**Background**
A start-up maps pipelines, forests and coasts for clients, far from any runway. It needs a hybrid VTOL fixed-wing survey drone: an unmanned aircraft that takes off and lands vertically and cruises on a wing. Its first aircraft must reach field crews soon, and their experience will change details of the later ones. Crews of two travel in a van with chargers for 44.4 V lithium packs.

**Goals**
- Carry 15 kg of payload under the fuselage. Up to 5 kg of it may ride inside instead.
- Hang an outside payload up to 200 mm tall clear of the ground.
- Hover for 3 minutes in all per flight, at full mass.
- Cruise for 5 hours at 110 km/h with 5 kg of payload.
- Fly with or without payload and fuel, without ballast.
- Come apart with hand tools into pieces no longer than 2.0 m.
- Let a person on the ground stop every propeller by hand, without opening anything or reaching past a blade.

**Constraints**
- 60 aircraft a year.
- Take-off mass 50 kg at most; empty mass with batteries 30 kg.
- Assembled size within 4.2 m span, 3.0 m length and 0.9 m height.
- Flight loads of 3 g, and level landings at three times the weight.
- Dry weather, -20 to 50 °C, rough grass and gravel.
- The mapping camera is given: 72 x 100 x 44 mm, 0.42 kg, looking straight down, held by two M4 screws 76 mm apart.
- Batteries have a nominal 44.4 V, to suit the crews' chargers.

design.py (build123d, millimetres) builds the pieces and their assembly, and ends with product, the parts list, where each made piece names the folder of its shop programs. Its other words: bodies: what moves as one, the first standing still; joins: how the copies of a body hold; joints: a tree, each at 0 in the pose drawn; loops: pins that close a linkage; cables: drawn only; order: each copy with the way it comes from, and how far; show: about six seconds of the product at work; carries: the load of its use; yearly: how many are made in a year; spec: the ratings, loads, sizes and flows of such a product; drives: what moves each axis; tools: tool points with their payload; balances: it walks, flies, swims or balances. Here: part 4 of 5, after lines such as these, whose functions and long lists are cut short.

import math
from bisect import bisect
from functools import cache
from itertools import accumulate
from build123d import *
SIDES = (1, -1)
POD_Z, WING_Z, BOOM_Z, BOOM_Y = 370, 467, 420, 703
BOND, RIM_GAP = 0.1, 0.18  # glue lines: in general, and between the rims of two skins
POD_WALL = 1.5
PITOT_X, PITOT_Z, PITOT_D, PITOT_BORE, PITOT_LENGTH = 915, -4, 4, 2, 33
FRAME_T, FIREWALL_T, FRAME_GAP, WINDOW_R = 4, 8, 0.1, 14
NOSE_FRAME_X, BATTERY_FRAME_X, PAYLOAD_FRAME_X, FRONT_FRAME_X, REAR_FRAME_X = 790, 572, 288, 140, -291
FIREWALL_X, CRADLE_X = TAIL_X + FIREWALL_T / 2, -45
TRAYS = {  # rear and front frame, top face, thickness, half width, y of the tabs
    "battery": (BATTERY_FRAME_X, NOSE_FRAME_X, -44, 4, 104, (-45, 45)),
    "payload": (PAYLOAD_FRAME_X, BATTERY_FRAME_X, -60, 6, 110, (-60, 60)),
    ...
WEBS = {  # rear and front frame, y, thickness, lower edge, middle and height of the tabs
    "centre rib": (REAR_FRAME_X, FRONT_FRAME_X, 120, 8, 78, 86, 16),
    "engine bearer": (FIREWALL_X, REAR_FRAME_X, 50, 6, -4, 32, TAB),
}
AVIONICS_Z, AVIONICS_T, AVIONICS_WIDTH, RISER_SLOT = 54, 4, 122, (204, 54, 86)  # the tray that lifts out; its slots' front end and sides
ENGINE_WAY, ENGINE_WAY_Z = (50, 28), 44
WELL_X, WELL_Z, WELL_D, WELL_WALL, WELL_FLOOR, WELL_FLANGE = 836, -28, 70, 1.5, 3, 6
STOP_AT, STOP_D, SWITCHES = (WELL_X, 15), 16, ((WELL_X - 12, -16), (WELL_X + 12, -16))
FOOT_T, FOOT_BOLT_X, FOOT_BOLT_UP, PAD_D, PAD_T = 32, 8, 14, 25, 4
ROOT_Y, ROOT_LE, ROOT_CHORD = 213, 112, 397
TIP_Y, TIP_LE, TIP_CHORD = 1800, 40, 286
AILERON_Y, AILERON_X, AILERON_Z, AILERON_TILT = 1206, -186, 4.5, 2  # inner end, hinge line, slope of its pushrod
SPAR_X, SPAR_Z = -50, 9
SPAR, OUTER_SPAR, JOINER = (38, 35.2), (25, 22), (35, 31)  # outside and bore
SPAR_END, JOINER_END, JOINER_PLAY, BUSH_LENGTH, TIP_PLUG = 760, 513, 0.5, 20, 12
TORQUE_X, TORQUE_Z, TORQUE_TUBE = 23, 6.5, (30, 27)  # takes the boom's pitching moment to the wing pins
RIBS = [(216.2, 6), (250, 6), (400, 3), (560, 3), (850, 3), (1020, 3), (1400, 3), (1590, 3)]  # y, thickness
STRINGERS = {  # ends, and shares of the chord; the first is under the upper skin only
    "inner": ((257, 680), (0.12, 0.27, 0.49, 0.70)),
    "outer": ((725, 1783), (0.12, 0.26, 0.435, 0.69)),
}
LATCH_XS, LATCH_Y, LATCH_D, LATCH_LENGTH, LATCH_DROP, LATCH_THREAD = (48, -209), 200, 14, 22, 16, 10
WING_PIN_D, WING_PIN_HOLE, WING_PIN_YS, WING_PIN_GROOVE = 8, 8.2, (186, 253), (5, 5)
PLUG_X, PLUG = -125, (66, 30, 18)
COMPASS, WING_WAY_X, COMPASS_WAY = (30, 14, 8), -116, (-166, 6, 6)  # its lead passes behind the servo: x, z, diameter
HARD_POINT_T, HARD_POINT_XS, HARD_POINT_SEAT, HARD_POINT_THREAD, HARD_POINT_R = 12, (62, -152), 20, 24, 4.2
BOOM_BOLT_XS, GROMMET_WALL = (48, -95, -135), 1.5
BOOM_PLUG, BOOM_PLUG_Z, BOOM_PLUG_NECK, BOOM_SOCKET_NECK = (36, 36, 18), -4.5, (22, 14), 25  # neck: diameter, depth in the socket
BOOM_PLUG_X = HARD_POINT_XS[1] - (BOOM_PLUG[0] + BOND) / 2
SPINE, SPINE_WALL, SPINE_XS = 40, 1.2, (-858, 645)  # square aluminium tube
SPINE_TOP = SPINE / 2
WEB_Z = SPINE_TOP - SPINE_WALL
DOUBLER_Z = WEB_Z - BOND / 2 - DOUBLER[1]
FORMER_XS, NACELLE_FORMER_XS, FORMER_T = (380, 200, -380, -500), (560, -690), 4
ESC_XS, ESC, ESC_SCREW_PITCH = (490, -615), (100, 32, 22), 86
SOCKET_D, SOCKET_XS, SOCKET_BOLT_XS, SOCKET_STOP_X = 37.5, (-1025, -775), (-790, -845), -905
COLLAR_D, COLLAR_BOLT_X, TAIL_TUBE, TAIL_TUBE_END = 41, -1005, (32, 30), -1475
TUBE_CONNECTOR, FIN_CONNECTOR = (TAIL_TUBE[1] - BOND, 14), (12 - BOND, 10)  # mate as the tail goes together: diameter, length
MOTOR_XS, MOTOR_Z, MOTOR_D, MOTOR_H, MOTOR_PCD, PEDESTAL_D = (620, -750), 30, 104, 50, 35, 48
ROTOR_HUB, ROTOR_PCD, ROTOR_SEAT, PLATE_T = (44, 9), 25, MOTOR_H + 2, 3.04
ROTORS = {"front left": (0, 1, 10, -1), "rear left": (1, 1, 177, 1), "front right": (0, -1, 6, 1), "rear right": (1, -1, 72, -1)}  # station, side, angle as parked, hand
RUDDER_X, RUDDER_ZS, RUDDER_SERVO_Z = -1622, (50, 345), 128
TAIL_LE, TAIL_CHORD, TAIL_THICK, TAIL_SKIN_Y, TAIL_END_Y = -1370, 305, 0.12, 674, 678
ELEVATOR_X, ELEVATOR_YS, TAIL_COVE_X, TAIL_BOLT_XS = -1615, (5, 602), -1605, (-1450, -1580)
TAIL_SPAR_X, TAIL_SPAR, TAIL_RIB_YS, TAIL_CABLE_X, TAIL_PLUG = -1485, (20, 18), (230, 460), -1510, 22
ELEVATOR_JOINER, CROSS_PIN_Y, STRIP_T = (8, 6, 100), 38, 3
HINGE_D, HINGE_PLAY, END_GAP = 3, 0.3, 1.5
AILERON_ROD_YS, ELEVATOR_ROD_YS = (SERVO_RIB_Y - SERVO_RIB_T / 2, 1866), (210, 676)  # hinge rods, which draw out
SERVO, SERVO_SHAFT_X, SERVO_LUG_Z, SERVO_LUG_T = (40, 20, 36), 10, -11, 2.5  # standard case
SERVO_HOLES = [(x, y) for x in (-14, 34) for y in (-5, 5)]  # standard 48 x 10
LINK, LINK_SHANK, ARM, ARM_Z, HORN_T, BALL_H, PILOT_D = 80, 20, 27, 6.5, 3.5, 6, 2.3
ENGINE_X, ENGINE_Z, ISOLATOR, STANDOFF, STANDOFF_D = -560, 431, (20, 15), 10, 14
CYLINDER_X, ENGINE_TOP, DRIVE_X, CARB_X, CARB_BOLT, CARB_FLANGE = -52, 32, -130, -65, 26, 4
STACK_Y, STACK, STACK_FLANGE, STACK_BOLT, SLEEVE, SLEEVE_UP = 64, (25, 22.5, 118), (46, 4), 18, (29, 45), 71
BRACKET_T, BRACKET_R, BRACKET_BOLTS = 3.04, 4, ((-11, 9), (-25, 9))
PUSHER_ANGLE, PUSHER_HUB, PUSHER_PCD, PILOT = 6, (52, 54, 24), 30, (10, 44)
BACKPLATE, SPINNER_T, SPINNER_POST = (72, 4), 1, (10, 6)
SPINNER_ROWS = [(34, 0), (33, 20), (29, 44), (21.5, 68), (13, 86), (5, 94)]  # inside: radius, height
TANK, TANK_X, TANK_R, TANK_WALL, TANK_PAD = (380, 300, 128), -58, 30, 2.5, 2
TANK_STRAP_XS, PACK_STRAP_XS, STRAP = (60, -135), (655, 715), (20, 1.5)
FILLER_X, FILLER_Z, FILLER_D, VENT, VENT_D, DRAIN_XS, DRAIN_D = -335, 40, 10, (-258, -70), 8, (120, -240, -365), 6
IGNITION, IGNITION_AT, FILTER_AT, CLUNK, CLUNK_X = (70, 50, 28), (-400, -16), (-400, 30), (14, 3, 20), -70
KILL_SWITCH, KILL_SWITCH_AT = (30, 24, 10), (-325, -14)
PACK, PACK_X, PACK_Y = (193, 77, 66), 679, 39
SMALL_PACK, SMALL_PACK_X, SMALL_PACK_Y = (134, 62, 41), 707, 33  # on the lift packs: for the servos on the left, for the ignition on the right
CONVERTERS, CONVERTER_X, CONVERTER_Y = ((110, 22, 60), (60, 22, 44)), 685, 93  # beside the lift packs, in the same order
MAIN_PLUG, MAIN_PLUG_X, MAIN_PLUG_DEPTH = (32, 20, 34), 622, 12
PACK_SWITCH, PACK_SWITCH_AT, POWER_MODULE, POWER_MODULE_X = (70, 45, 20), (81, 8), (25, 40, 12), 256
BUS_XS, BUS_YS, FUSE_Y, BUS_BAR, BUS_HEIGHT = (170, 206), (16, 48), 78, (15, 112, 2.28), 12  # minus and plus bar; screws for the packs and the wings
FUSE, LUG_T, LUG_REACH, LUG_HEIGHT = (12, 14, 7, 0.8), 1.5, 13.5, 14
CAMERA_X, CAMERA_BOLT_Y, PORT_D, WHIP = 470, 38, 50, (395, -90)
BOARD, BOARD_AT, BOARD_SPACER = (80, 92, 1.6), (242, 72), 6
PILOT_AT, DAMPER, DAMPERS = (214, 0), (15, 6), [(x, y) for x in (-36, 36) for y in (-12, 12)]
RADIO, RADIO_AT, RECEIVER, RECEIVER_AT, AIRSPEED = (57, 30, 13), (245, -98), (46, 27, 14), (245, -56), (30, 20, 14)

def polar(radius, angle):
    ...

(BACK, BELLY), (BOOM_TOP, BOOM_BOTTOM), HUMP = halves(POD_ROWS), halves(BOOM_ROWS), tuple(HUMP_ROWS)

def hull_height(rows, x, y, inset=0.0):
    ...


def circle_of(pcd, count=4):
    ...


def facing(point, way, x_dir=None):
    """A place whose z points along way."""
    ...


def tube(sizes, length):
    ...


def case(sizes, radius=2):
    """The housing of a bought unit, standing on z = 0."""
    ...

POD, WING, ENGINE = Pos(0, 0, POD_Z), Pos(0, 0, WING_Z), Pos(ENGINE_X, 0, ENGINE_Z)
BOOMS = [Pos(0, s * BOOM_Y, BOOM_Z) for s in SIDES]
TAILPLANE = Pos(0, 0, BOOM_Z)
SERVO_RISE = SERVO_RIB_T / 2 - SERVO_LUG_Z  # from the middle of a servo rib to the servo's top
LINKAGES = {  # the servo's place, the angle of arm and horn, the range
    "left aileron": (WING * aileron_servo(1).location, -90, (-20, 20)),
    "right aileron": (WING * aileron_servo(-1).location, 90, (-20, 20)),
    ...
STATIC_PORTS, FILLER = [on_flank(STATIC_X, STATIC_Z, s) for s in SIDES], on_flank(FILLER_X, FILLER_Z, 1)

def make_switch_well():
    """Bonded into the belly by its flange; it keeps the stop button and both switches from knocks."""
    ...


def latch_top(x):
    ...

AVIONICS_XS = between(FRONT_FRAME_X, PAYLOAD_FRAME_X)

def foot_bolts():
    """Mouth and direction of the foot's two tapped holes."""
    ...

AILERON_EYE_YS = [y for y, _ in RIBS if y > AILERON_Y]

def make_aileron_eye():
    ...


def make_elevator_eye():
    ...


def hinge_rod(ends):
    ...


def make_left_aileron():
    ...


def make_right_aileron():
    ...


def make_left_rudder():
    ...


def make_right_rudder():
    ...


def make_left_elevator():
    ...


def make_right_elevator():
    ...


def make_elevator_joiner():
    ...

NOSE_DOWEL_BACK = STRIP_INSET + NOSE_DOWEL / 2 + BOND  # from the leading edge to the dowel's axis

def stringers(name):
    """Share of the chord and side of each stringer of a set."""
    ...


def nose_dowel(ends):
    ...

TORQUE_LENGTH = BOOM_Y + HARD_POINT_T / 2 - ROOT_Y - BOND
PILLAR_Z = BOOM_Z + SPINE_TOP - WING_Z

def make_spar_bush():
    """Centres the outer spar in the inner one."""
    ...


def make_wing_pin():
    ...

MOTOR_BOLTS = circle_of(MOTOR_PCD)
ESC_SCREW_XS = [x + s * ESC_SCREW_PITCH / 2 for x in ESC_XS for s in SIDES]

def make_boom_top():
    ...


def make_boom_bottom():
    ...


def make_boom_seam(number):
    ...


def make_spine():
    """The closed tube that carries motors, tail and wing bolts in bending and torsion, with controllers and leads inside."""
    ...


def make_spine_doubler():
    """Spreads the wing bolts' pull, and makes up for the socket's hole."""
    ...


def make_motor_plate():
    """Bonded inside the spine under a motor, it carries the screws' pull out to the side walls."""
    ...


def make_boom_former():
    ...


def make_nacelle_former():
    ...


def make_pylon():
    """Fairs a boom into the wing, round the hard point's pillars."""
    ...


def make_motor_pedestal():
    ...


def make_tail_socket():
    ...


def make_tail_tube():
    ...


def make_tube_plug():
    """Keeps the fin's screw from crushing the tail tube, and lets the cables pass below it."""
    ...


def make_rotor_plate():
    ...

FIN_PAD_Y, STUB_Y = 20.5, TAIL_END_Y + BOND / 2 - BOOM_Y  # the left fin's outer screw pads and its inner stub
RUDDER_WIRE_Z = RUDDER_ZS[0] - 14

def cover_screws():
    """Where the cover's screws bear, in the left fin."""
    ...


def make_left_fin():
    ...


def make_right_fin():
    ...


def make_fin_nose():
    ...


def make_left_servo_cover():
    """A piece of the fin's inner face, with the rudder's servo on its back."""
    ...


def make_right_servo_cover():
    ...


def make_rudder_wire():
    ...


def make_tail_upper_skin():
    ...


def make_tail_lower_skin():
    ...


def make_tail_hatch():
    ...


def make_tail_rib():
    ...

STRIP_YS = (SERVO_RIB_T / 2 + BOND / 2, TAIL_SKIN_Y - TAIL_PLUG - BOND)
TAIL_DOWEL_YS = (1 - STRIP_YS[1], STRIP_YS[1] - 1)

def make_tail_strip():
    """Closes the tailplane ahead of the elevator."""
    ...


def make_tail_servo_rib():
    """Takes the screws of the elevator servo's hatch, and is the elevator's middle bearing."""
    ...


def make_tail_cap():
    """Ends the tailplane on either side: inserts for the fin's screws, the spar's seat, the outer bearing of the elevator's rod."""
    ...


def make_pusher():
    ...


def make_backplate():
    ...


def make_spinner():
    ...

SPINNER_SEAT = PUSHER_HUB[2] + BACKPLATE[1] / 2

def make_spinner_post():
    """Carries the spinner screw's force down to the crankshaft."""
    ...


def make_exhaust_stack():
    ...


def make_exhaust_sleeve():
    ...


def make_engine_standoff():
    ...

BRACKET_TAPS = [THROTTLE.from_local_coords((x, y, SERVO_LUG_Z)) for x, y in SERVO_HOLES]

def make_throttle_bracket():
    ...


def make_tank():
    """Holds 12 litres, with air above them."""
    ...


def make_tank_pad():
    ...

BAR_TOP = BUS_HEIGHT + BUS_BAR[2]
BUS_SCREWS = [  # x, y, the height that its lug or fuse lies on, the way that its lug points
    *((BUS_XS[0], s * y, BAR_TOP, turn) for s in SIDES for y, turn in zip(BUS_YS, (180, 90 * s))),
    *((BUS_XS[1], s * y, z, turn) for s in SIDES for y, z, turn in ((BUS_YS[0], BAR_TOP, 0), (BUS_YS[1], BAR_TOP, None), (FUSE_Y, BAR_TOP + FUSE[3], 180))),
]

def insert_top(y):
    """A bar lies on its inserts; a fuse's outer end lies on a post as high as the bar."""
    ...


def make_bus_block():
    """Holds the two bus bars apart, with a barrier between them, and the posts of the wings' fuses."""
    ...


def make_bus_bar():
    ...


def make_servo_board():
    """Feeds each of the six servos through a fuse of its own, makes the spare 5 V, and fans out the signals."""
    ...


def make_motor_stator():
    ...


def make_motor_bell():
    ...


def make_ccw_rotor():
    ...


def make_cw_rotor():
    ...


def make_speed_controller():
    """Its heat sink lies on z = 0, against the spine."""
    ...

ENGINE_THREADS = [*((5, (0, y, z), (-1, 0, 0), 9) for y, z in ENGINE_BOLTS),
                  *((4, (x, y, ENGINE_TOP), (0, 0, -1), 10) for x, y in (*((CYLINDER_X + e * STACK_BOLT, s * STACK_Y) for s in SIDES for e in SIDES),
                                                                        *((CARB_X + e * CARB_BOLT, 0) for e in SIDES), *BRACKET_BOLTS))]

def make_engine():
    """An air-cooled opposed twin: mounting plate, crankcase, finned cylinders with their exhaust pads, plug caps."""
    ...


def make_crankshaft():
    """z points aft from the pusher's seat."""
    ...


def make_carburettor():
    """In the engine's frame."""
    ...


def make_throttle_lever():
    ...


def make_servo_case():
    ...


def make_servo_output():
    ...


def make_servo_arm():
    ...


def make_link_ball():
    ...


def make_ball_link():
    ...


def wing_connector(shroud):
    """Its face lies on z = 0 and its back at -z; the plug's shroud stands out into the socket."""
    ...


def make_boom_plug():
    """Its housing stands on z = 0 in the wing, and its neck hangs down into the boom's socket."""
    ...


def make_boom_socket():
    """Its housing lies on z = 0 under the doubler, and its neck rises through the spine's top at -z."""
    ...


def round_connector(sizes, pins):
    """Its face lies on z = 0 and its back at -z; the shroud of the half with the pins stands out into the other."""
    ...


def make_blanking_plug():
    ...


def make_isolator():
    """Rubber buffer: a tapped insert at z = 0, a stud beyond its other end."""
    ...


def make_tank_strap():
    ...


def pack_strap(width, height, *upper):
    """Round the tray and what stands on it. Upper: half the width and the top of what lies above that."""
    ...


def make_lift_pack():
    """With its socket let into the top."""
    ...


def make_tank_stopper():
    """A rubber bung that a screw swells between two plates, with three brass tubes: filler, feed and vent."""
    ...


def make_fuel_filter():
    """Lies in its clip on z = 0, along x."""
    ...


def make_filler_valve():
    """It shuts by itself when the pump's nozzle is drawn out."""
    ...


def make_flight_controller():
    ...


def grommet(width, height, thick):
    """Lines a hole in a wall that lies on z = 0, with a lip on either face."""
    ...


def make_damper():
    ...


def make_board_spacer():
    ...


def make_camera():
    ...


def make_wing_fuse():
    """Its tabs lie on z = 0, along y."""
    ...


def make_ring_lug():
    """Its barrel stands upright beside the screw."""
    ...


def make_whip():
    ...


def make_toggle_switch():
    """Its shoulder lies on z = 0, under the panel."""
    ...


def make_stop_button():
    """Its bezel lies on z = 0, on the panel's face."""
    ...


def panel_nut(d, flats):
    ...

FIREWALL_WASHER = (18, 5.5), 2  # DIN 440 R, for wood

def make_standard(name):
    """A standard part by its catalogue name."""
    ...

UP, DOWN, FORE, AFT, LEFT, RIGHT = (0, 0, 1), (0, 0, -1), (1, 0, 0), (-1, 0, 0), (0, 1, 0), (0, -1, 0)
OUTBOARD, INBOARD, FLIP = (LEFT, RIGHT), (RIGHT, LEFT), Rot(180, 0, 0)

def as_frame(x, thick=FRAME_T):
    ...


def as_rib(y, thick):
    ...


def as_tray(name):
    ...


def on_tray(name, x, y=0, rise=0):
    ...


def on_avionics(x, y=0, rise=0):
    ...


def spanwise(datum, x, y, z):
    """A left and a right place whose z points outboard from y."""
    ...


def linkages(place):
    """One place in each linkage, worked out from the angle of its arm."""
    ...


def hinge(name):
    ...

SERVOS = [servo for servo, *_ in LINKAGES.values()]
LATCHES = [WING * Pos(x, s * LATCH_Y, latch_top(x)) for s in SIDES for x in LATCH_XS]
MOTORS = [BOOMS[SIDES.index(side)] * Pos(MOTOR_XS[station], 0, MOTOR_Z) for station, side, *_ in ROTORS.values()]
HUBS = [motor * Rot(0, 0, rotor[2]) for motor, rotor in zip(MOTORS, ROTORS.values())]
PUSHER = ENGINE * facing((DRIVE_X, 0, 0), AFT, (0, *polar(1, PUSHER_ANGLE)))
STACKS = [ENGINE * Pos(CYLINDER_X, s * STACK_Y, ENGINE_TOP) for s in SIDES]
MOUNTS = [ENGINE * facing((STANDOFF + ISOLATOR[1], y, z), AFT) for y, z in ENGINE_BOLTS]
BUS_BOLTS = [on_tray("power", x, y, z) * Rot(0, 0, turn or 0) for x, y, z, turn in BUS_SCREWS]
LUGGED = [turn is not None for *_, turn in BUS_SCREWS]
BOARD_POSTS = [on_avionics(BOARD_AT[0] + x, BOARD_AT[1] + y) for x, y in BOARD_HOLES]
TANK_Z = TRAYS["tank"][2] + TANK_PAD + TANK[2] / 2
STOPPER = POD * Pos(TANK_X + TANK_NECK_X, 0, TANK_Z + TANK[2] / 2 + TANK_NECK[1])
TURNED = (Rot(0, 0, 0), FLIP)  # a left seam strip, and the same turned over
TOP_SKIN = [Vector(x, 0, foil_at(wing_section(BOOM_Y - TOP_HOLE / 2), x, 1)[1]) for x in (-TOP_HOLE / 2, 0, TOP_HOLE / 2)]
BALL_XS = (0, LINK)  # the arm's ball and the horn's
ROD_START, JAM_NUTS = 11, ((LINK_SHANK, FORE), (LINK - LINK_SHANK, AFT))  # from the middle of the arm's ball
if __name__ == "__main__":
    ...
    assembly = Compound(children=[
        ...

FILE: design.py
        *[place * make_spar_bush() for y in (JOINER_END + JOINER_PLAY, SPAR_END - BUSH_LENGTH) for place in spanwise(WING, SPAR_X, y, SPAR_Z)],  # Spar bush
        *[WING * facing((x, s * WING_PIN_YS[0], latch_top(x) - LATCH_DROP), (0, s, 0)) * make_wing_pin() for s in SIDES for x in LATCH_XS],  # Wing pin
        *[place * FLIP * wing_connector(True) for place in spanwise(WING, PLUG_X, ROOT_Y + BOND, SPAR_Z)],  # Wing plug
        *[WING * Pos(BOOM_PLUG_X, s * BOOM_Y, BOOM_PLUG_Z) * make_boom_plug() for s in SIDES],  # Boom plug
        *[place * FLIP * case(COMPASS) for place in spanwise(WING, WING_WAY_X, RIBS[-1][0] - (RIBS[-1][1] + BOND) / 2, SPAR_Z - 1.5)],  # Compass
        hinge("left aileron") * make_left_aileron(),  # Left aileron-1
        hinge("right aileron") * make_right_aileron(),  # Right aileron-1
        *[WING * Pos(0, s * y, 0) * make_aileron_eye() for s in SIDES for y in AILERON_EYE_YS],  # Aileron eye
        *[place * hinge_rod(AILERON_ROD_YS) for place in spanwise(WING, AILERON_X, AILERON_ROD_YS[0], AILERON_Z)],  # Aileron rod

        *[boom * make_boom_top() for boom in BOOMS],  # Boom top
        *[boom * make_boom_bottom() for boom in BOOMS],  # Boom bottom
        *[boom * turn * make_boom_seam(1) for boom in BOOMS for turn in TURNED],  # Rear boom seam
        *[boom * turn * make_boom_seam(2) for boom in BOOMS for turn in TURNED],  # Middle boom seam
        *[boom * turn * make_boom_seam(3) for boom in BOOMS for turn in TURNED],  # Front boom seam
        *[boom * make_spine() for boom in BOOMS],  # Spine
        *[boom * Pos(0, 0, DOUBLER_Z) * make_spine_doubler() for boom in BOOMS],  # Spine doubler
        *[boom * Pos(x, 0, DOUBLER_Z) * Rot(0, 0, turn) * make_motor_plate() for boom in BOOMS for x, turn in zip(MOTOR_XS, (0, 180))],  # Motor plate
        *[boom * as_frame(x, FORMER_T) * make_boom_former() for boom in BOOMS for x in FORMER_XS],  # Boom former
        *[boom * as_frame(x, FORMER_T) * make_nacelle_former() for boom in BOOMS for x in NACELLE_FORMER_XS],  # Nacelle former
        *[boom * make_pylon() for boom in BOOMS],  # Pylon
        *[boom * Pos(x, 0, DOUBLER_Z) * FLIP * make_standard("ISO4762 M6x25") for boom in BOOMS for x in BOOM_BOLT_XS],  # Boom bolt
        *[WING * Pos(0, s * BOOM_Y, HARD_POINT_SEAT) * make_standard("ISO4762 M6x60") for s in SIDES],  # Top bolt
        *[WING * Pos(0, s * BOOM_Y, 0) * facing(TOP_SKIN[1], (TOP_SKIN[2] - TOP_SKIN[0]).cross(Vector(LEFT))) * make_blanking_plug() for s in SIDES],  # Blanking plug
        *[boom * Pos(0, 0, DOUBLER_Z) * FLIP * make_standard("CLINCH M6") for boom in BOOMS],  # Clinch nut
        *[boom * Pos(BOOM_PLUG_X, 0, DOUBLER_Z - BOND / 2) * FLIP * make_boom_socket() for boom in BOOMS],  # Boom socket
        *[boom * Pos(x, 0, WEB_Z) * FLIP * make_speed_controller() for boom in BOOMS for x in ESC_XS],  # Speed controller
        *[boom * Pos(x, 0, SPINE_TOP) * make_standard("CLINCH M3") for boom in BOOMS for x in ESC_SCREW_XS],  # Controller nut
        *[boom * Pos(x, 0, WEB_Z - ESC[2]) * FLIP * make_standard("ISO4762 M3x25") for boom in BOOMS for x in ESC_SCREW_XS],  # Controller screw
        *[motor * Pos(0, 0, SPINE_TOP - MOTOR_Z) * make_motor_pedestal() for motor in MOTORS],  # Motor pedestal
        *[motor * make_motor_stator() for motor in MOTORS],  # Motor stator
        *[motor * Pos(x, y, DOUBLER_Z - MOTOR_Z) * FLIP * make_standard("ISO4762 M4x22") for motor in MOTORS for x, y in MOTOR_BOLTS],  # Motor screw
        *[hub * make_motor_bell() for hub in HUBS],  # Motor bell
        *[HUBS[k] * Pos(0, 0, ROTOR_SEAT) * make_cw_rotor() for k in (0, 3)],  # CW rotor
        *[HUBS[k] * Pos(0, 0, ROTOR_SEAT) * make_ccw_rotor() for k in (1, 2)],  # CCW rotor
        *[hub * Pos(0, 0, ROTOR_SEAT + ROTOR_HUB[1]) * make_rotor_plate() for hub in HUBS],  # Rotor plate
        *[hub * Pos(x, y, ROTOR_SEAT + ROTOR_HUB[1] + PLATE_T) * make_standard("ISO7380 M4x20") for hub in HUBS for x, y in circle_of(ROTOR_PCD)],  # Rotor screw
        *[boom * facing((SOCKET_XS[0], 0, 0), FORE, UP) * make_tail_socket() for boom in BOOMS],  # Tail socket
        *[boom * facing((x, SPINE / 2, 0), LEFT) * make_standard("ISO4762 M5x50") for boom in BOOMS for x in SOCKET_BOLT_XS],  # Socket bolt
        *[boom * facing((x, -SPINE / 2, 0), RIGHT) * make_standard("ISO10511 M5") for boom in BOOMS for x in SOCKET_BOLT_XS],  # Socket nut
        *[boom * facing((TAIL_TUBE_END, 0, 0), FORE, UP) * make_tail_tube() for boom in BOOMS],  # Tail tube
        *[boom * facing((TAIL_TUBE_END, 0, 0), FORE, UP) * make_tube_plug() for boom in BOOMS],  # Tube plug
        *[boom * facing((SOCKET_STOP_X + BOND / 2, 0, 0), AFT) * round_connector(TUBE_CONNECTOR, False) for boom in BOOMS],  # Boom connector
        *[boom * facing((SOCKET_STOP_X - BOND / 2, 0, 0), FORE) * round_connector(TUBE_CONNECTOR, True) for boom in BOOMS],  # Tail connector
        *[boom * Pos(COLLAR_BOLT_X, 0, COLLAR_D / 2) * make_standard("ISO7380 M5x50") for boom in BOOMS],  # Collar bolt
        *[boom * Pos(COLLAR_BOLT_X, 0, -COLLAR_D / 2) * FLIP * make_standard("ISO10511 M5") for boom in BOOMS],  # Collar nut

        BOOMS[0] * make_left_fin(),  # Left fin-1
        BOOMS[1] * make_right_fin(),  # Right fin-1
        *[boom * make_fin_nose() for boom in BOOMS],  # Fin nose
        BOOMS[0] * facing((TAIL_CABLE_X, STUB_Y, 0), RIGHT) * round_connector(FIN_CONNECTOR, False),  # Fin connector-1
        TAILPLANE * facing((TAIL_CABLE_X, TAIL_END_Y - BOND / 2, 0), LEFT) * round_connector(FIN_CONNECTOR, True),  # Elevator connector-1
        BOOMS[0] * make_left_servo_cover(),  # Left servo cover-1
        BOOMS[1] * make_right_servo_cover(),  # Right servo cover-1
        *[boom * facing((at.X, s * at.Y, at.Z), (0, -s, 0)) * make_standard("TAPPING 2.2x9.5") for boom, s in zip(BOOMS, SIDES) for at in cover_screws()],  # Cover screw
        hinge("left rudder") * make_left_rudder(),  # Left rudder-1
        hinge("right rudder") * make_right_rudder(),  # Right rudder-1
        *[boom * Pos(RUDDER_X, 0, RUDDER_WIRE_Z) * make_rudder_wire() for boom in BOOMS],  # Rudder wire
        *[place * make_standard("ISO7380 M5x55") for x in TAIL_BOLT_XS for place in spanwise(TAILPLANE, x, BOOM_Y + FIN_PAD_Y, 0)],  # Fin screw
        TAILPLANE * make_tail_upper_skin(),  # Tail upper skin-1
        TAILPLANE * make_tail_lower_skin(),  # Tail lower skin-1
        TAILPLANE * facing((TAIL_SPAR_X, BOND - TAIL_SKIN_Y, 0), LEFT) * tube(TAIL_SPAR, 2 * (TAIL_SKIN_Y - BOND)),  # Tail spar-1
        TAILPLANE * facing((TAIL_LE - NOSE_DOWEL_BACK, TAIL_DOWEL_YS[0], 0), LEFT) * nose_dowel(TAIL_DOWEL_YS),  # Tail dowel-1
        TAILPLANE * make_tail_hatch(),  # Tail hatch-1
        TAILPLANE * make_tail_servo_rib(),  # Tail servo rib-1
        *[TAILPLANE * as_rib(s * y, STRIP_T) * make_tail_rib() for s in SIDES for y in TAIL_RIB_YS],  # Tail rib
        *[TAILPLANE * facing((TAIL_COVE_X, s * sum(STRIP_YS) / 2, 0), FORE, LEFT) * make_tail_strip() for s in SIDES],  # Tail strip
        *[TAILPLANE * Rot(turn, 0, 0) * make_tail_cap() for turn in (0, 180)],  # Tail cap
        *[place * make_standard("INSERT M5x10") for x in TAIL_BOLT_XS for place in spanwise(TAILPLANE, x, TAIL_END_Y - BOND / 2, 0)],  # Tail insert
        hinge("elevator") * make_left_elevator(),  # Left elevator-1
        hinge("elevator") * make_right_elevator(),  # Right elevator-1
        hinge("elevator") * Pos(0, 0, -SERVO_RISE - ELEVATOR_JOINER[2] / 2) * make_elevator_joiner(),  # Elevator joiner-1
        *[hinge("elevator") * facing((0, -6, s * CROSS_PIN_Y - SERVO_RISE), LEFT) * make_standard("ISO2338 2x12") for s in SIDES],  # Cross pin
        *[TAILPLANE * Pos(0, s * y, 0) * make_elevator_eye() for s in SIDES for y in TAIL_RIB_YS],  # Elevator eye
        *[place * hinge_rod(ELEVATOR_ROD_YS) for place in spanwise(TAILPLANE, ELEVATOR_X, ELEVATOR_ROD_YS[0], 0)],  # Elevator rod

        *[servo * make_servo_case() for servo in SERVOS],  # Servo case
        *[servo * Pos(x, y, SERVO_LUG_Z + SERVO_LUG_T) * make_standard("TAPPING 2.9x9.5") for servo in SERVOS[:-1] for x, y in SERVO_HOLES],  # Servo screw
        *[SERVOS[-1] * Pos(x, y, SERVO_LUG_Z + SERVO_LUG_T) * make_standard("ISO4762 M3x6") for x, y in SERVO_HOLES],  # Throttle servo screw
        *[place * make_servo_output() for place in linkages(lambda angle: Rot(0, 0, angle))],  # Servo output
        *[place * make_servo_arm() for place in linkages(lambda angle: Rot(0, 0, angle))],  # Servo arm
        *[place * make_standard("ISO7380 M3x8") for place in linkages(lambda angle: Pos(0, 0, ARM_Z))],  # Arm screw
        *[place * make_link_ball() for x in BALL_XS for place in linkages(lambda angle: Pos(x, 0, ARM_Z) * Pos(*polar(ARM, angle)))],  # Link ball
        *[place * make_ball_link() for x in BALL_XS for place in linkages(lambda angle: Pos(x, 0, ARM_Z + BALL_H / 2) * Pos(*polar(ARM, angle)) * Rot(0, 0, 180 * x / LINK))],  # Ball link
        *[place * make_standard(f"ROD M3x{LINK - 2 * ROD_START}") for place in linkages(lambda angle: Pos(*polar(ARM, angle)) * facing((ROD_START, 0, ARM_Z + BALL_H / 2), AFT))],  # Pushrod
        *[place * make_standard("ISO4032 M3") for x, along in JAM_NUTS for place in linkages(lambda angle: Pos(*polar(ARM, angle)) * facing((x, 0, ARM_Z + BALL_H / 2), along))],  # Jam nut
        *[place * make_standard("ISO4762 M3x14") for x in BALL_XS for place in linkages(lambda angle: Pos(x, 0, ARM_Z + BALL_H) * Pos(*polar(ARM, angle)))],  # Ball screw
        *[place * make_standard("ISO10511 M3") for x in BALL_XS for place in linkages(lambda angle: Pos(x, 0, ARM_Z - HORN_T) * Pos(*polar(ARM, angle)) * FLIP)],  # Ball nut
        hinge("throttle") * Rot(0, 0, LINKAGES["throttle"][1]) * make_throttle_lever(),  # Throttle lever-1

        ENGINE * make_engine(),  # Engine-1
        PUSHER * make_crankshaft(),  # Crankshaft-1
        *[mount * make_isolator() for mount in MOUNTS],  # Isolator
        *[mount * Pos(0, 0, ISOLATOR[1]) * make_engine_standoff() for mount in MOUNTS],  # Engine standoff
        *[mount * FLIP * Pos(0, 0, FIREWALL_T) * tube(*FIREWALL_WASHER) for mount in MOUNTS],  # Firewall washer
        *[mount * FLIP * Pos(0, 0, FIREWALL_T + FIREWALL_WASHER[1]) * make_standard("ISO4762 M5x16") for mount in MOUNTS],  # Firewall screw
        POD * Pos(0, 0, ENGINE_WAY_Z) * as_frame(FIREWALL_X, FIREWALL_T) * grommet(*ENGINE_WAY, FIREWALL_T),  # Firewall grommet-1
        ENGINE * make_carburettor(),  # Carburettor-1
        *[ENGINE * Pos(CARB_X + s * CARB_BOLT, 0, ENGINE_TOP + CARB_FLANGE) * make_standard("ISO4762 M4x12") for s in SIDES],  # Carburettor screw
        ENGINE * make_throttle_bracket(),  # Throttle bracket-1
        *[ENGINE * Pos(x, y, ENGINE_TOP + BRACKET_T) * make_standard("ISO4762 M4x10") for x, y in BRACKET_BOLTS],  # Bracket screw
        *[stack * make_exhaust_stack() for stack in STACKS],  # Exhaust stack
        *[stack * Pos(s * STACK_BOLT, 0, STACK_FLANGE[1]) * make_standard("ISO4762 M4x12") for stack in STACKS for s in SIDES],  # Stack screw
        *[stack * Pos(0, 0, SLEEVE_UP) * make_exhaust_sleeve() for stack in STACKS],  # Heat sleeve
        PUSHER * make_pusher(),  # Pusher-1
        PUSHER * Pos(0, 0, PUSHER_HUB[2]) * make_backplate(),  # Backplate-1
        *[PUSHER * Pos(x, y, PUSHER_HUB[2] + BACKPLATE[1]) * make_standard("ISO4762 M5x35") for x, y in circle_of(PUSHER_PCD)],  # Pusher screw
        PUSHER * Pos(0, 0, PILOT[1]) * make_spinner_post(),  # Spinner post-1
        PUSHER * Pos(0, 0, SPINNER_SEAT) * make_spinner(),  # Spinner-1
        PUSHER * Pos(0, 0, SPINNER_SEAT + SPINNER_ROWS[-1][1] + SPINNER_T) * make_standard("ISO4762 M5x90"),  # Spinner screw-1
        on_tray("rear", *IGNITION_AT) * case(IGNITION, 4),  # Ignition box-1
        on_tray("rear", *KILL_SWITCH_AT) * case(KILL_SWITCH),  # Kill switch-1

        on_tray("tank", TANK_X) * make_tank_pad(),  # Tank pad-1
        POD * Pos(TANK_X, 0, TANK_Z) * make_tank(),  # Tank-1
        *[POD * as_frame(x, 0) * make_tank_strap() for x in TANK_STRAP_XS],  # Tank strap
        STOPPER * make_tank_stopper(),  # Tank stopper-1
        POD * Pos(CLUNK_X, 0, TANK_Z - TANK[2] / 2 + TANK_WALL + CLUNK[0] / 2) * Rot(0, -90, 0) * tube(CLUNK[:2], CLUNK[2]),  # Fuel pickup-1
        on_tray("rear", *FILTER_AT) * make_fuel_filter(),  # Fuel filter-1
        POD * Pos(*VENT, -hull_height(BELLY, *VENT)) * grommet(VENT_D, VENT_D, POD_WALL),  # Vent grommet-1
        POD * FILLER.offset(BOND / 2).location * make_filler_valve(),  # Filler valve-1

        *[on_tray("battery", PACK_X, s * PACK_Y) * make_lift_pack() for s in SIDES],  # Lift pack
        *[on_tray("battery", SMALL_PACK_X, s * SMALL_PACK_Y, PACK[2] + STRAP[1]) * case(SMALL_PACK, 3) for s in SIDES],  # Small pack
        on_tray("battery", CONVERTER_X, CONVERTER_Y) * case(CONVERTERS[0], 3),  # Servo converter-1
        on_tray("battery", CONVERTER_X, -CONVERTER_Y) * case(CONVERTERS[1], 3),  # Ignition converter-1
        *[POD * as_frame(x, 0) * pack_strap(2 * PACK_Y + PACK[1], PACK[2]) for x in PACK_STRAP_XS],  # Pack strap
        POD * as_frame(sum(PACK_STRAP_XS) / 2, 0) * pack_strap(2 * PACK_Y + PACK[1], PACK[2], (SMALL_PACK_Y + SMALL_PACK[1] / 2, PACK[2] + STRAP[1] + SMALL_PACK[2])),  # Small pack strap-1
        POD * Pos(0, CONVERTER_Y, 0) * as_frame(CONVERTER_X, 0) * pack_strap(*CONVERTERS[0][1:]),  # Servo converter strap-1
        POD * Pos(0, -CONVERTER_Y, 0) * as_frame(CONVERTER_X, 0) * pack_strap(*CONVERTERS[1][1:]),  # Ignition converter strap-1
        *[on_tray("battery", MAIN_PLUG_X, s * PACK_Y, PACK[2] - MAIN_PLUG_DEPTH) * case(MAIN_PLUG, 6) for s in SIDES],  # Main plug
        *[POD * facing((AVIONICS_XS[1] - BOND / 2, s * PACK_SWITCH_AT[0], PACK_SWITCH_AT[1]), AFT, LEFT) * case(PACK_SWITCH, 3) for s in SIDES],  # Pack switch
        on_tray("power", POWER_MODULE_X) * case(POWER_MODULE),  # Power module-1
        on_tray("power", 0) * make_bus_block(),  # Bus block-1
        *[on_tray("power", x, y, insert_top(y)) * make_standard("INSERT M6x10") for x, y, *_ in BUS_SCREWS],  # Bus insert
        *[on_tray("power", x, 0, BUS_HEIGHT) * make_bus_bar() for x in BUS_XS],  # Bus bar
        *[on_tray("power", BUS_XS[1], s * (BUS_YS[1] + FUSE_Y) / 2, BAR_TOP) * make_wing_fuse() for s in SIDES],  # Wing fuse
        *[place * make_ring_lug() for place, lug in zip(BUS_BOLTS, LUGGED) if lug],  # Ring lug
        *[place * Pos(0, 0, LUG_T if lug else FUSE[3]) * make_standard("ISO4762 M6x12") for place, lug in zip(BUS_BOLTS, LUGGED)],  # Bus screw
        on_tray("payload", CAMERA_X) * make_camera(),  # Camera-1
        *[as_tray("payload") * Pos(CAMERA_X, s * CAMERA_BOLT_Y, 0) * FLIP * make_standard("ISO4762 M4x12") for s in SIDES],  # Camera screw
        *[on_avionics(PILOT_AT[0] + x, PILOT_AT[1] + y) * make_damper() for x, y in DAMPERS],  # Damper
        on_avionics(*PILOT_AT, DAMPER[1]) * make_flight_controller(),  # Flight controller-1
        *[post * make_board_spacer() for post in BOARD_POSTS],  # Board spacer
        on_avionics(*BOARD_AT, BOARD_SPACER) * make_servo_board(),  # Servo board-1
        *[post * Pos(0, 0, BOARD_SPACER + BOARD[2]) * make_standard("ISO7380 M3x16") for post in BOARD_POSTS],  # Board screw
        *[post * Pos(0, 0, -AVIONICS_T) * FLIP * make_standard("ISO10511 M3") for post in BOARD_POSTS],  # Board nut
        POD * make_switch_well(),  # Switch well-1
        POD * Pos(*STOP_AT, WELL_Z) * FLIP * make_stop_button(),  # Stop button-1
        POD * Pos(*STOP_AT, WELL_Z + WELL_FLOOR) * panel_nut(STOP_D, 19),  # Stop nut-1
        *[POD * Pos(*at, WELL_Z + WELL_FLOOR) * FLIP * make_toggle_switch() for at in SWITCHES],  # Switch
        *[POD * Pos(*at, WELL_Z) * FLIP * panel_nut(6, 8) for at in SWITCHES],  # Switch nut
        on_avionics(*RADIO_AT) * case(RADIO),  # Telemetry radio-1
        on_avionics(*RECEIVER_AT) * case(RECEIVER),  # Control receiver-1
        POD * facing((NOSE_FRAME_X + FRAME_T / 2, 0, PITOT_Z), FORE, LEFT) * case(AIRSPEED),  # Airspeed sensor-1
        on_tray("payload", *WHIP) * make_whip(),  # Whip aerial-1
    ])


# ======================================================================== Product
def n(name, *numbers):
    """The names of some copies of a piece."""
    return [f"{name}-{k}" for k in numbers]


def every(name, count):
    return n(name, *range(1, count + 1))


def made(material, finish, *names):
    return {name: {"folder": name.lower().replace(" ", "_"), "material": material, "finish": finish} for name in names}


def standard(name, *pieces):
    return {piece: {"bought": name} for piece in pieces}


def bought(name, grams, finish, **more):
    return {"bought": name, "grams": grams, "finish": finish, **more}


def carbon(sizes, length, lay="roll-wrapped"):
    grams = round(1.55e-3 * math.pi / 4 * (sizes[0] ** 2 - sizes[1] ** 2) * length)
    return bought(f"{lay} carbon tube {sizes[0]} x {sizes[1]} x {round(length)}", grams, "black plastic", material="carbon fibre")


PITCHES = {3: 0.5, 4: 0.7, 5: 0.8, 6: 1, 8: 1.25, STOP_D: 1}


def thread(d, start, way, length, male=False):
    return {"male": male, "d": d, "pitch": PITCHES[d], "from": list(Vector(start)), "to": list(Vector(start) + Vector(way) * length)}


def point(place, *local):
    return [round(v, 3) for v in (place * Pos(*local or (0, 0, 0))).position]


def way(place, local=UP):
    return [round(v, 6) for v in (place * Pos(*local)).position - place.position]


WHITE, PLY, ALU, BLACK = "white paint", "birch", "aluminium", "black plastic"
MOTOR = "brushless outrunner motor 104 x 50, 150 rpm/V, 50 V, 90 A for 3 minutes and 130 A peak, 8 N m"
SERVO_UNIT = "standard digital servo 7.4 V, metal gears 300:1, 3.5 N m at stall"
ENGINE_UNIT = "two-stroke petrol motor, opposed twin 70 cm3, 5 kW"
PLUNGER, BALL_LINK = "index plunger M8, pin 4", "ball link M3"
POD_SEAMS, BOOM_SEAMS = ([f"{end} {shell} seam" for end in ("Rear", "Middle", "Front")] for shell in ("pod", "boom"))
pieces = {
    **made("ABS", WHITE, "Belly", "Back", "Hatch", "Centre wing", "Left upper skin", "Left lower skin", "Right upper skin", "Right lower skin",
           "Boom top", "Boom bottom", "Tail upper skin", "Tail lower skin"),
    **made("PA12", WHITE, "Nose tip", "Left root fairing", "Right root fairing", "Left tip", "Right tip", "Left aileron", "Right aileron", "Pylon",
           "Left fin", "Right fin", "Fin nose", "Left servo cover", "Right servo cover", "Left rudder", "Right rudder", "Tail cap", "Left elevator",
           "Right elevator", "Left wing hatch", "Right wing hatch", "Tail hatch", "Front leg saddle", "Rear leg saddle"),
    **made("PA12", "white plastic", "Hatch tongue", "Latch block", "Hatch lug", "Front leg block", "Rear leg block", "Servo rib", "Tail servo rib", "Spar bush", "Tube plug", "Bus block",
           "Front cargo block", "Rear cargo block", "Tray ledge", "Switch well", "Aileron eye", "Elevator eye", *POD_SEAMS, *BOOM_SEAMS),
    **made("spruce", "spruce", "Inner stringer", "Outer stringer", "Wing dowel", "Tail dowel", "Trailing wedge", "Cove strip"),
    **made("plywood", PLY, "Nose frame", "Battery frame", "Payload frame", "Front frame", "Tank cradle", "Rear frame", "Firewall", "Hatch sill", "Battery tray",
           "Payload tray", "Power tray", "Avionics tray", "Tank tray", "Rear tray", "Centre rib", "Engine bearer", "Root rib", "Pin rib", *(f"Rib {k}" for k in "ABCDEF"),
           "Boom former", "Nacelle former", "Tail rib", "Tail strip"),
    **made("aluminium 7075-T6", "black paint", "Leg bow"),
    **made("aluminium 6061-T6", "black paint", "Lifting eye", "Latch housing", "Tail socket", "Tail tube", "Rotor plate"),
    **made("aluminium 6061-T6", ALU, "Foot", "Hard point", "Spine", "Spine doubler", "Motor plate", "Motor pedestal", "Elevator joiner", "Engine standoff", "Exhaust stack", "Backplate", "Spinner post"),
    **made("aluminium 5052-H32", ALU, "Throttle bracket", "Leg plate"),
    **made("aluminium 1050-H14", ALU, "Spinner"),
    **made("stainless steel 304", "stainless steel", "Wing pin", "Rudder wire", "Pitot tube"),
    **made("beech", "cherry", "Pusher"),
    **made("HDPE", "white plastic", "Tank"),
    **made("foam", "dark grey foam", "Tank pad"),
    **made("copper", "copper", "Bus bar"),
    **made("FR4", "green plastic", "Servo board"),
    **standard("INSERT M4x8", "Hatch insert", "Centre insert", "Tray insert"), **standard("INSERT M5x10", "Tail insert"), **standard("INSERT M6x10", "Bus insert", "Cargo insert"),
    **standard("ISO4762 M3x6", "Throttle servo screw"), **standard("ISO4762 M3x25", "Controller screw"),
    **standard("ISO4762 M3x14", "Ball screw"), **standard("ISO4032 M3", "Jam nut"), **standard("ISO4762 M4x10", "Bracket screw"),
    **standard("ISO4762 M4x12", "Carburettor screw", "Stack screw", "Camera screw"), **standard("ISO4762 M4x22", "Motor screw"),
    **standard("ISO4762 M5x16", "Foot screw", "Firewall screw"), **standard("ISO4762 M5x35", "Pusher screw"), **standard("ISO4762 M5x50", "Socket bolt"),
    **standard("ISO4762 M5x90", "Spinner screw"), **standard("ISO4762 M6x12", "Bus screw"), **standard("ISO4762 M6x25", "Leg bolt", "Boom bolt"),
    **standard("ISO4762 M6x60", "Top bolt"), **standard("ISO7380 M4x12", "Tray screw"), **standard("ISO7380 M3x8", "Arm screw"), **standard("ISO7380 M3x16", "Board screw"),
    **standard("ISO7380 M4x10", "Hatch screw", "Centre screw"), **standard("ISO7380 M4x20", "Rotor screw"), **standard("ISO7380 M5x50", "Collar bolt"),
    **standard("ISO7380 M5x55", "Fin screw"), **standard("TAPPING 2.2x9.5", "Cover screw"), **standard("TAPPING 2.9x9.5", "Servo screw"),
    **standard("ISO10511 M3", "Ball nut", "Board nut"), **standard("ISO10511 M5", "Socket nut", "Collar nut"), **standard("STANDOFF M6x20", "Leg post"),
    **standard("TAPPING 2.9x13", "Servo hatch screw"), **standard("CLINCH M3", "Controller nut"), **standard("CLINCH M6", "Clinch nut"),
    **standard("ISO2338 2x12", "Cross pin"), **standard(f"ROD M3x{LINK - 2 * ROD_START}", "Pushrod"), **standard(f"FOOT {PAD_D}x{PAD_T}", "Foot pad"),
    "Thumb screw": bought("wing screw M4x12", 5, "steel", threads=[thread(4, (0, 0, 0), DOWN, 12, True)]),
    "Firewall washer": bought("washer DIN 440 R 5.5, 18 x 2", 3.6, "zinc steel"),
    **{name: bought(f"pultruded carbon rod {HINGE_D} x {round(last - first)}", round(0.011 * (last - first)), BLACK, material="carbon fibre")
       for name, (first, last) in (("Aileron rod", AILERON_ROD_YS), ("Elevator rod", ELEVATOR_ROD_YS))},

    "Torque tube": carbon(TORQUE_TUBE, TORQUE_LENGTH, "45 degree filament-wound"),
    "Joiner sleeve": carbon(SPAR, 2 * ROOT_Y), "Wing joiner": carbon(JOINER, 2 * JOINER_END), "Inner spar": carbon(SPAR, SPAR_END - ROOT_Y),
    "Outer spar": carbon(OUTER_SPAR, TIP_Y - JOINER_END), "Tail spar": carbon(TAIL_SPAR, 2 * TAIL_SKIN_Y),
    "Plunger body": bought(PLUNGER, 7, "blackened steel", threads=[thread(8, (0, 0, 0), DOWN, 8, True)]), "Plunger pin": bought(PLUNGER, 5, BLACK),
    "Wing socket": bought("blind-mate socket, 2 x 200 A and 14 x 5 A", 70, BLACK), "Wing plug": bought("blind-mate plug, 2 x 200 A and 14 x 5 A", 70, BLACK),
    "Boom socket": bought("keyed blind-mate socket, 2 x 200 A with twin tails and 10 x 5 A", 45, BLACK), "Boom plug": bought("keyed blind-mate plug, 2 x 200 A and 10 x 5 A", 50, BLACK),
    "Boom connector": bought("keyed round socket 30, 6 x 5 A", 10, BLACK), "Tail connector": bought("keyed round plug 30, 6 x 5 A", 10, BLACK),
    "Fin connector": bought("keyed round socket 12, 3 x 5 A", 2, BLACK), "Elevator connector": bought("keyed round plug 12, 3 x 5 A", 2, BLACK),
    "Speed controller": bought("brushless speed controller 60 V 150 A, with its input capacitors", 140, "black paint"),
    "Motor stator": bought(MOTOR, 520, "black paint", threads=[thread(4, (x, y, 0), UP, 10) for x, y in MOTOR_BOLTS]),
    "Motor bell": bought(MOTOR, 330, "black paint", threads=[thread(4, (x, y, ROTOR_SEAT), DOWN, 9.5) for x, y in circle_of(ROTOR_PCD)]),
    "CW rotor": bought("carbon propeller 29 x 9.5 inch, clockwise", 110, "#2a2b2d plastic", material="carbon fibre"),
    "CCW rotor": bought("carbon propeller 29 x 9.5 inch, anticlockwise", 110, "#2a2b2d plastic", material="carbon fibre"),
    "Servo case": bought(SERVO_UNIT, 68, BLACK), "Servo output": bought(SERVO_UNIT, 2, "steel", threads=[thread(3, (0, 0, 4.5), DOWN, 6.5)]),
    "Servo arm": bought("aluminium servo arm, 25-tooth spline", 3, "black paint"),
    "Link ball": bought(BALL_LINK, 1, "brass"), "Ball link": bought(BALL_LINK, 1, BLACK, threads=[thread(3, (LINK_SHANK, 0, 0), AFT, 11)]),
    "Engine": bought(ENGINE_UNIT, 1670, ALU, material="aluminium", threads=[thread(*hole) for hole in ENGINE_THREADS]),
    "Crankshaft": bought(ENGINE_UNIT, 280, "steel", threads=[thread(5, (0, 0, PILOT[1]), DOWN, 14), *(thread(5, (x, y, 0), DOWN, 10) for x, y in circle_of(PUSHER_PCD))]),
    "Carburettor": bought("diaphragm carburettor with air filter", 112, ALU),
    "Throttle lever": bought("diaphragm carburettor with air filter", 8, "steel"),
    "Isolator": bought("rubber buffer 20 x 15, M5 stud and M5 insert", 16, "black rubber",
                       threads=[thread(5, (0, 0, 0), UP, 7.5), thread(5, (0, 0, ISOLATOR[1]), UP, STANDOFF + 8, True)]),
    "Heat sleeve": bought("braided glass-fibre heat sleeve for 25 mm pipe, good to 550 C", 10, "grey fabric", material="glass-fibre fabric"),
    "Ignition box": bought("twin CDI ignition unit 7.4 V 1 A", 130, ALU),
    "Kill switch": bought("opto-isolated ignition switch 7.4 V 5 A, with isolated tacho output", 18, BLACK),
    "Tank strap": bought("hook-and-loop strap 20 x 900", 14, "black fabric", material="fabric"),
    "Pack strap": bought("hook-and-loop strap 20 x 550", 9, "black fabric", material="fabric"),
    "Small pack strap": bought("hook-and-loop strap 20 x 620", 10, "black fabric", material="fabric"),
    **{f"{name} converter strap": bought("hook-and-loop strap 20 x 250", 4, "black fabric", material="fabric") for name in ("Servo", "Ignition")},
    "Tank stopper": bought("petrol tank stopper 25 with clamp plates, screw and three brass tubes", 28, "black rubber", material="rubber FKM"),
    "Bulkhead grommet": bought("oblong grommet for a hole of 44 x 16", 2, "black rubber", material="rubber NBR"),
    "Blanking plug": bought("blanking plug for a hole of 18", 1, "black rubber", material="rubber EPDM"),
    "Vent grommet": bought("grommet 5 for a hole of 8", 0.4, "black rubber", material="rubber NBR"),
    "Firewall grommet": bought("oblong grommet for a hole of 50 x 28", 4, "black rubber", material="rubber FKM"),
    "Fuel pickup": bought("felt clunk fuel pickup", 18, "brass"),
    "Fuel filter": bought("in-line fuel filter with clip, 3 mm bore", 9, ALU),
    "Filler valve": bought("self-closing panel fuel filler valve", 12, ALU),
    "Lift pack": bought("lithium-polymer pack 12S 44.4 V 8 Ah 30C with protection and thermistor", 2000, "#26282c plastic"),
    "Small pack": bought("lithium-ion pack 12S1P of 18650 cells, 44.4 V 3.5 Ah 8 A, with protection and thermistor", 620, "#26282c plastic"),
    "Servo converter": bought("step-down converter 60 V to 7.4 V 30 A", 180, ALU),
    "Ignition converter": bought("step-down converter 60 V to 7.4 V 3 A", 50, ALU),
    "Main plug": bought("keyed anti-spark battery plug 60 V 150 A, 250 A peak", 30, "#c0281e plastic"),
    "Pack switch": bought("solid-state battery switch 60 V 150 A, 300 A peak, with precharge, current trip and current output", 110, "black paint"),
    "Power module": bought("fused power module 60 V to 5.3 V 3 A, with voltage output", 25, BLACK),
    "Wing fuse": bought("MIDI bolt-down fuse 70 V 175 A", 8, "#c0281e plastic"),
    "Ring lug": bought("tinned copper ring lug 6 to 8 AWG, M6", 7, "tin", material="copper"),
    "Camera": bought("mapping camera 7.4 V 6 W", 420, BLACK, threads=[thread(4, (0, s * CAMERA_BOLT_Y, 0), UP, 9) for s in SIDES]),
    "Damper": bought("self-adhesive gel damper 15 x 6", 1, "black rubber", material="silicone"),
    "Flight controller": bought("flight controller with gyroscopes, barometer and two supply inputs 5 V 3 W", 75, "#d9731e plastic"),
    "Board spacer": bought("nylon spacer 3.2 x 6 x 6", 0.2, "white plastic"),
    "Stop button": bought("sealed latching stop button 16 mm, two break contacts 28 V 3 A", 18, "#c0281e plastic", threads=[thread(STOP_D, (0, 0, 0), DOWN, 10, True)]),
    "Stop nut": bought("panel nut M16 x 1", 2, "steel", threads=[thread(STOP_D, (0, 0, 0), UP, 2)]),
    "Switch": bought("sealed toggle switch 28 V 10 A", 5, "steel", threads=[{**thread(6, (0, 0, 0), UP, 8, True), "pitch": 0.75}]),
    "Switch nut": bought("panel nut M6 x 0.75", 0.4, "steel", threads=[{**thread(6, (0, 0, 0), UP, 2), "pitch": 0.75}]),
    "Satellite receiver": bought("two-constellation satellite receiver with aerial 5 V", 35, BLACK),
    "Telemetry radio": bought("telemetry radio 5 V 1 W", 25, BLACK), "Control receiver": bought("radio control receiver 5 V", 16, BLACK),
    "Compass": bought("potted CAN compass 5 V", 8, BLACK), "Static port": bought("flush static port with a 4 mm nipple", 1, ALU),
    "Airspeed sensor": bought("differential pressure sensor 5 V", 8, BLACK), "Whip aerial": bought("whip aerial 900 MHz", 8, BLACK),
}
pieces["Hard point"]["threads"] = [thread(6, (x, PILLAR_Z, HARD_POINT_T / 2), LEFT, HARD_POINT_THREAD) for x in BOOM_BOLT_XS]
pieces["Foot"]["threads"] = [thread(5, mouth, along, 12) for mouth, along in foot_bolts()]
pieces["Throttle bracket"]["threads"] = [thread(3, mouth, LEFT, BRACKET_T) for mouth in BRACKET_TAPS]
pieces["Latch housing"]["threads"] = [thread(8, (0, 0, 0), DOWN, LATCH_THREAD)]

# ---- What moves
bodies, joints, loops, drives = {"airframe": ["Belly-1"]}, [], [], []


def turns(name, on, place, copies, span=None, hand=1):
    bodies[name] = copies
    joints.append({"name": name, "type": "hinge", "on": on, "moves": name, "at": point(place), "axis": way(place, (0, 0, hand)), **({"range": list(span)} if span else {})})


BLADES = ["CW rotor-1", "CCW rotor-1", "CCW rotor-2", "CW rotor-2"]
for k, (name, (*_, hand)) in enumerate(ROTORS.items(), 1):
    turns(f"{name} rotor", "airframe", MOTORS[k - 1], [f"Motor bell-{k}", BLADES[k - 1], f"Rotor plate-{k}", *n("Rotor screw", *range(4 * k - 3, 4 * k + 1))], hand=hand)
    drives.append({"joint": f"{name} rotor", "by": [f"Motor stator-{k}", f"Motor bell-{k}"], "rated": 5.8, "peak": 8, "speed": 5400 * 6})
turns("pusher", "airframe", PUSHER, ["Crankshaft-1", "Pusher-1", "Backplate-1", *every("Pusher screw", 4), "Spinner post-1", "Spinner-1", "Spinner screw-1"])
drives.append({"joint": "pusher", "by": ["Engine-1", "Crankshaft-1"], "rated": 6, "peak": 7, "speed": 7500 * 6})

SURFACES = [["Left aileron-1"], ["Right aileron-1"], ["Left rudder-1"], ["Right rudder-1"],
            ["Left elevator-1", "Right elevator-1", "Elevator joiner-1", *every("Cross pin", 2)], ["Throttle lever-1"]]
for k, (name, (servo, angle, span)) in enumerate(LINKAGES.items(), 1):
    far, eye = k + len(LINKAGES), Pos(*polar(ARM, angle), ARM_Z + BALL_H / 2)
    turns(name, "airframe", hinge(name), [*SURFACES[k - 1], *(f"{piece}-{far}" for piece in ("Link ball", "Ball screw", "Ball nut"))], span)
    turns(f"{name} arm", "airframe", servo, [f"{piece}-{k}" for piece in ("Servo output", "Servo arm", "Arm screw", "Link ball", "Ball screw", "Ball nut")])
    turns(f"{name} rod", f"{name} arm", servo * eye, [*n("Ball link", k, far), *n("Jam nut", k, far), f"Pushrod-{k}"])
    loops.append({"between": [f"{name} rod", name], "at": point(hinge(name) * eye), "axis": way(servo)})
    drives.append({"joint": name, "by": [f"Servo case-{k}", f"Servo output-{k}"], "rated": 1.5, "peak": 3.5, "speed": 400})
for k, latch in enumerate(LATCHES, 1):
    bodies[f"wing latch {k}"] = [f"Plunger pin-{k}"]
    joints.append({"name": f"wing latch {k}", "type": "slide", "on": "airframe", "moves": f"wing latch {k}", "at": point(latch), "axis": list(UP), "range": [0, 4],
                   "holds_by": [f"Plunger body-{k}", f"Plunger pin-{k}"]})

# ---- What is bonded, pressed and tied
# Screws in metal threads take thread locker, and the flanges of carburettor and exhausts a heat-proof sealant
joins = []


def join(how, copies, *others):
    joins.extend([copy, other, how] for copy in copies for other in others)


def pairs(how, copies, others):
    joins.extend([copy, other, how] for copy, other in zip(copies, others, strict=True))


FRAME_NAMES = {NOSE_FRAME_X: "Nose frame-1", BATTERY_FRAME_X: "Battery frame-1", PAYLOAD_FRAME_X: "Payload frame-1", FRONT_FRAME_X: "Front frame-1",
               REAR_FRAME_X: "Rear frame-1", FIREWALL_X: "Firewall-1"}
join("glue", FRAME_NAMES.values(), "Belly-1", "Back-1")
for name, (rear, front, *_) in TRAYS.items():
    join("glue", [f"{name.capitalize()} tray-1"], FRAME_NAMES[rear], FRAME_NAMES[front])
for name, (rear, front, *_) in WEBS.items():
    join("glue", every(name.capitalize(), 2), FRAME_NAMES[rear], FRAME_NAMES[front])
join("glue", [copy for name in POD_SEAMS for copy in every(name, 2)], "Belly-1", "Back-1")
join("glue", ["Switch well-1", "Front cargo block-1", "Rear cargo block-1", *every("Static port", 2)], "Belly-1")
join("glue", ["Back-1", "Nose tip-1", "Tank cradle-1", "Front leg block-1", "Rear leg block-1", "Front leg saddle-1", "Rear leg saddle-1"], "Belly-1")
join("glue", ["Nose frame-1", "Battery frame-1", "Payload frame-1", *every("Latch block", 2)], "Hatch sill-1")
join("glue", ["Nose tip-1", "Hatch sill-1", "Left root fairing-1", "Right root fairing-1"], "Back-1")
join("glue", ["Satellite receiver-1"], "Centre wing-1")
join("glue", ["Hatch tongue-1"], "Hatch-1")
join("glue", [*every("Centre rib", 2), "Left root fairing-1", "Right root fairing-1", *every("Lifting eye", 2)], "Joiner sleeve-1")
pairs("glue", ["Front leg block-1", "Front leg block-1", "Rear leg block-1"], ["Payload frame-1", "Front frame-1", "Rear frame-1"])
pairs("glue", ["Front leg block-1", "Rear leg block-1"], every("Leg plate", 2))
pairs("press", every("Leg post", 8), n("Leg plate", *[1] * 4, *[2] * 4))
pairs("glue", ["Front cargo block-1", "Rear cargo block-1"], ["Front frame-1", "Rear frame-1"])
pairs("press", every("Cargo insert", 4), [*["Front cargo block-1"] * 2, *["Rear cargo block-1"] * 2])
join("glue", [*every("Hatch lug", 2), "Tray ledge-1"], "Front frame-1")
join("glue", [*every("Pack switch", 2), "Tray ledge-2"], "Payload frame-1")
pairs("press", every("Tray insert", 2), every("Tray ledge", 2))
join("glue", ["Pitot tube-1"], "Nose tip-1")
join("glue", ["Airspeed sensor-1"], "Nose frame-1")
join("glue", ["Tank cradle-1", "Tank pad-1"], "Tank tray-1")
join("glue", [*every("Engine bearer", 2), "Ignition box-1", "Kill switch-1", "Fuel filter-1"], "Rear tray-1")
join("glue", ["Bus block-1", "Power module-1"], "Power tray-1")
join("glue", ["Whip aerial-1"], "Payload tray-1")  # the aerial has its own panel nut
join("glue", ["Filler valve-1"], "Back-1")  # so has the valve
join("glue", [*every("Damper", 4), "Telemetry radio-1", "Control receiver-1"], "Avionics tray-1")
join("glue", every("Damper", 4), "Flight controller-1")
join("tie", every("Tank strap", 2), "Tank-1", "Tank tray-1")
join("tie", every("Pack strap", 2), "Battery tray-1", *every("Lift pack", 2))
join("tie", ["Small pack strap-1"], "Battery tray-1", *every("Small pack", 2))
for name in ("Servo", "Ignition"):
    join("tie", [f"{name} converter strap-1"], "Battery tray-1", f"{name} converter-1")
pairs("press", every("Main plug", 2), every("Lift pack", 2))
join("press", ["Tank stopper-1"], "Tank-1")
join("rests", ["Fuel pickup-1"], "Tank-1")
join("press", every("Bus insert", 10), "Bus block-1")
pairs("press", every("Hatch insert", 4), [*every("Latch block", 2), *every("Hatch lug", 2)])
pairs("press", every("Heat sleeve", 2), every("Exhaust stack", 2))
pairs("press", every("Servo arm", 6), every("Servo output", 6))  # a spline under the arm's screw carries the torque
pairs("glue", every("Foot pad", 4), every("Foot", 4))
WING_RIBS = ["Root rib", "Pin rib", "Rib A", "Rib B", "Hard point", "Rib C", "Rib D", "Servo rib", "Rib E", "Rib F"]
STRINGER_RIBS = {"inner": WING_RIBS[2:4], "outer": WING_RIBS[5:]}
TAIL_SKINS = ["Tail upper skin-1", "Tail lower skin-1"]


def stringer_copies(k):
    """Name, skin and set of each stringer in the left (1) or right wing."""
    return [(f"{name.capitalize()} stringer-{2 * j + k}", side, name) for name in STRINGERS for j, (_, side) in enumerate(stringers(name))]


for k, hand in enumerate(("Left", "Right"), 1):
    skins, two = [f"{hand} upper skin-1", f"{hand} lower skin-1"], (2 * k - 1, 2 * k)
    join("glue", [*n("Latch housing", *two), f"Wing socket-{k}", f"Lifting eye-{k}"], f"{hand} root fairing-1")
    join("press", n("Centre insert", 3 * k - 2, 3 * k - 1, 3 * k), f"{hand} root fairing-1")
    join("glue", [f"{name}-{k}" for name in ("Wing dowel", "Trailing wedge", "Cove strip")], *skins)
    join("glue", n("Aileron eye", *two), f"{hand} upper skin-1")
    for copy, side, name in stringer_copies(k):
        join("glue", [copy], skins[SIDES.index(side)], *(f"{rib}-{k}" for rib in STRINGER_RIBS[name]))
    join("glue", [f"{rib}-{k}" for rib in WING_RIBS[:5]], f"Torque tube-{k}")
    pairs("glue", [f"Boom plug-{k}", f"Compass-{k}"], [f"Hard point-{k}", f"Rib F-{k}"])
    join("press", [f"Blanking plug-{k}"], skins[0])
    join("glue", [*(f"{rib}-{k}" for rib in WING_RIBS), f"{hand} tip-1"], *skins)
    join("glue", skins[:1], skins[1])
    join("glue", [*(f"{rib}-{k}" for rib in WING_RIBS[:5]), *n("Spar bush", k, k + 2)], f"Inner spar-{k}")
    join("glue", [*(f"{rib}-{k}" for rib in WING_RIBS[5:]), *n("Spar bush", k, k + 2), f"{hand} tip-1"], f"Outer spar-{k}")
    join("glue", n("Wing pin", *two), f"Root rib-{k}", f"Pin rib-{k}")  # pins and plug cure with the wing latched to the pod, which lines them up
    join("glue", [f"Wing plug-{k}"], f"Root rib-{k}")
    join("glue", [f"Aileron rod-{k}"], f"{hand} tip-1")  # each hinge rod is tacked at its outer end with a drop that a twist breaks
    join("glue", [*n("Boom former", *range(4 * k - 3, 4 * k + 1)), *n("Nacelle former", *two)], f"Spine-{k}", f"Boom top-{k}", f"Boom bottom-{k}")
    join("glue", [f"Boom bottom-{k}", f"Pylon-{k}"], f"Boom top-{k}")
    join("glue", [copy for name in BOOM_SEAMS for copy in n(name, *two)], f"Boom top-{k}", f"Boom bottom-{k}")
    join("glue", [f"Spine-{k}", f"Boom socket-{k}"], f"Spine doubler-{k}")
    join("press", [f"Clinch nut-{k}"], f"Spine doubler-{k}")
    join("glue", n("Motor plate", *two), f"Spine-{k}")
    join("glue", [f"Boom connector-{k}"], f"Tail socket-{k}")  # these connectors cure while mated, which clocks them
    join("press", n("Controller nut", *range(4 * k - 3, 4 * k + 1)), f"Spine-{k}")
    join("glue", [f"Tube plug-{k}", f"Tail connector-{k}"], f"Tail tube-{k}")
    join("glue", [f"Fin nose-{k}", f"Rudder wire-{k}"], f"{hand} fin-1")
    join("glue", [f"Tail cap-{k}", f"Tail strip-{k}", *n("Tail rib", *two)], *TAIL_SKINS)
    join("glue", [f"Tail cap-{k}", *n("Tail rib", *two)], "Tail spar-1")
    join("glue", [f"Elevator rod-{k}"], f"Tail cap-{k}")
    join("glue", n("Elevator eye", *two), f"Tail strip-{k}")
    join("press", n("Tail insert", k, k + 2), f"Tail cap-{k}")
    join("glue", [f"{hand} elevator-1"], "Elevator joiner-1")
    join("glue", [f"Cross pin-{k}"], "Elevator joiner-1", f"{hand} elevator-1")
join("glue", ["Tail servo rib-1"], "Tail spar-1", *TAIL_SKINS)
join("glue", TAIL_SKINS[:1], TAIL_SKINS[1])
join("glue", ["Tail dowel-1"], *TAIL_SKINS)
pairs("glue", ["Fin connector-1", "Elevator connector-1"], ["Left fin-1", "Tail cap-1"])


# ---- Order of assembly; leads and hoses are laid before the skin over them is closed
def put(copies, source=UP, travel=60):
    return {"put": [copies] if isinstance(copies, str) else list(copies), "from": list(source), "travel": travel}
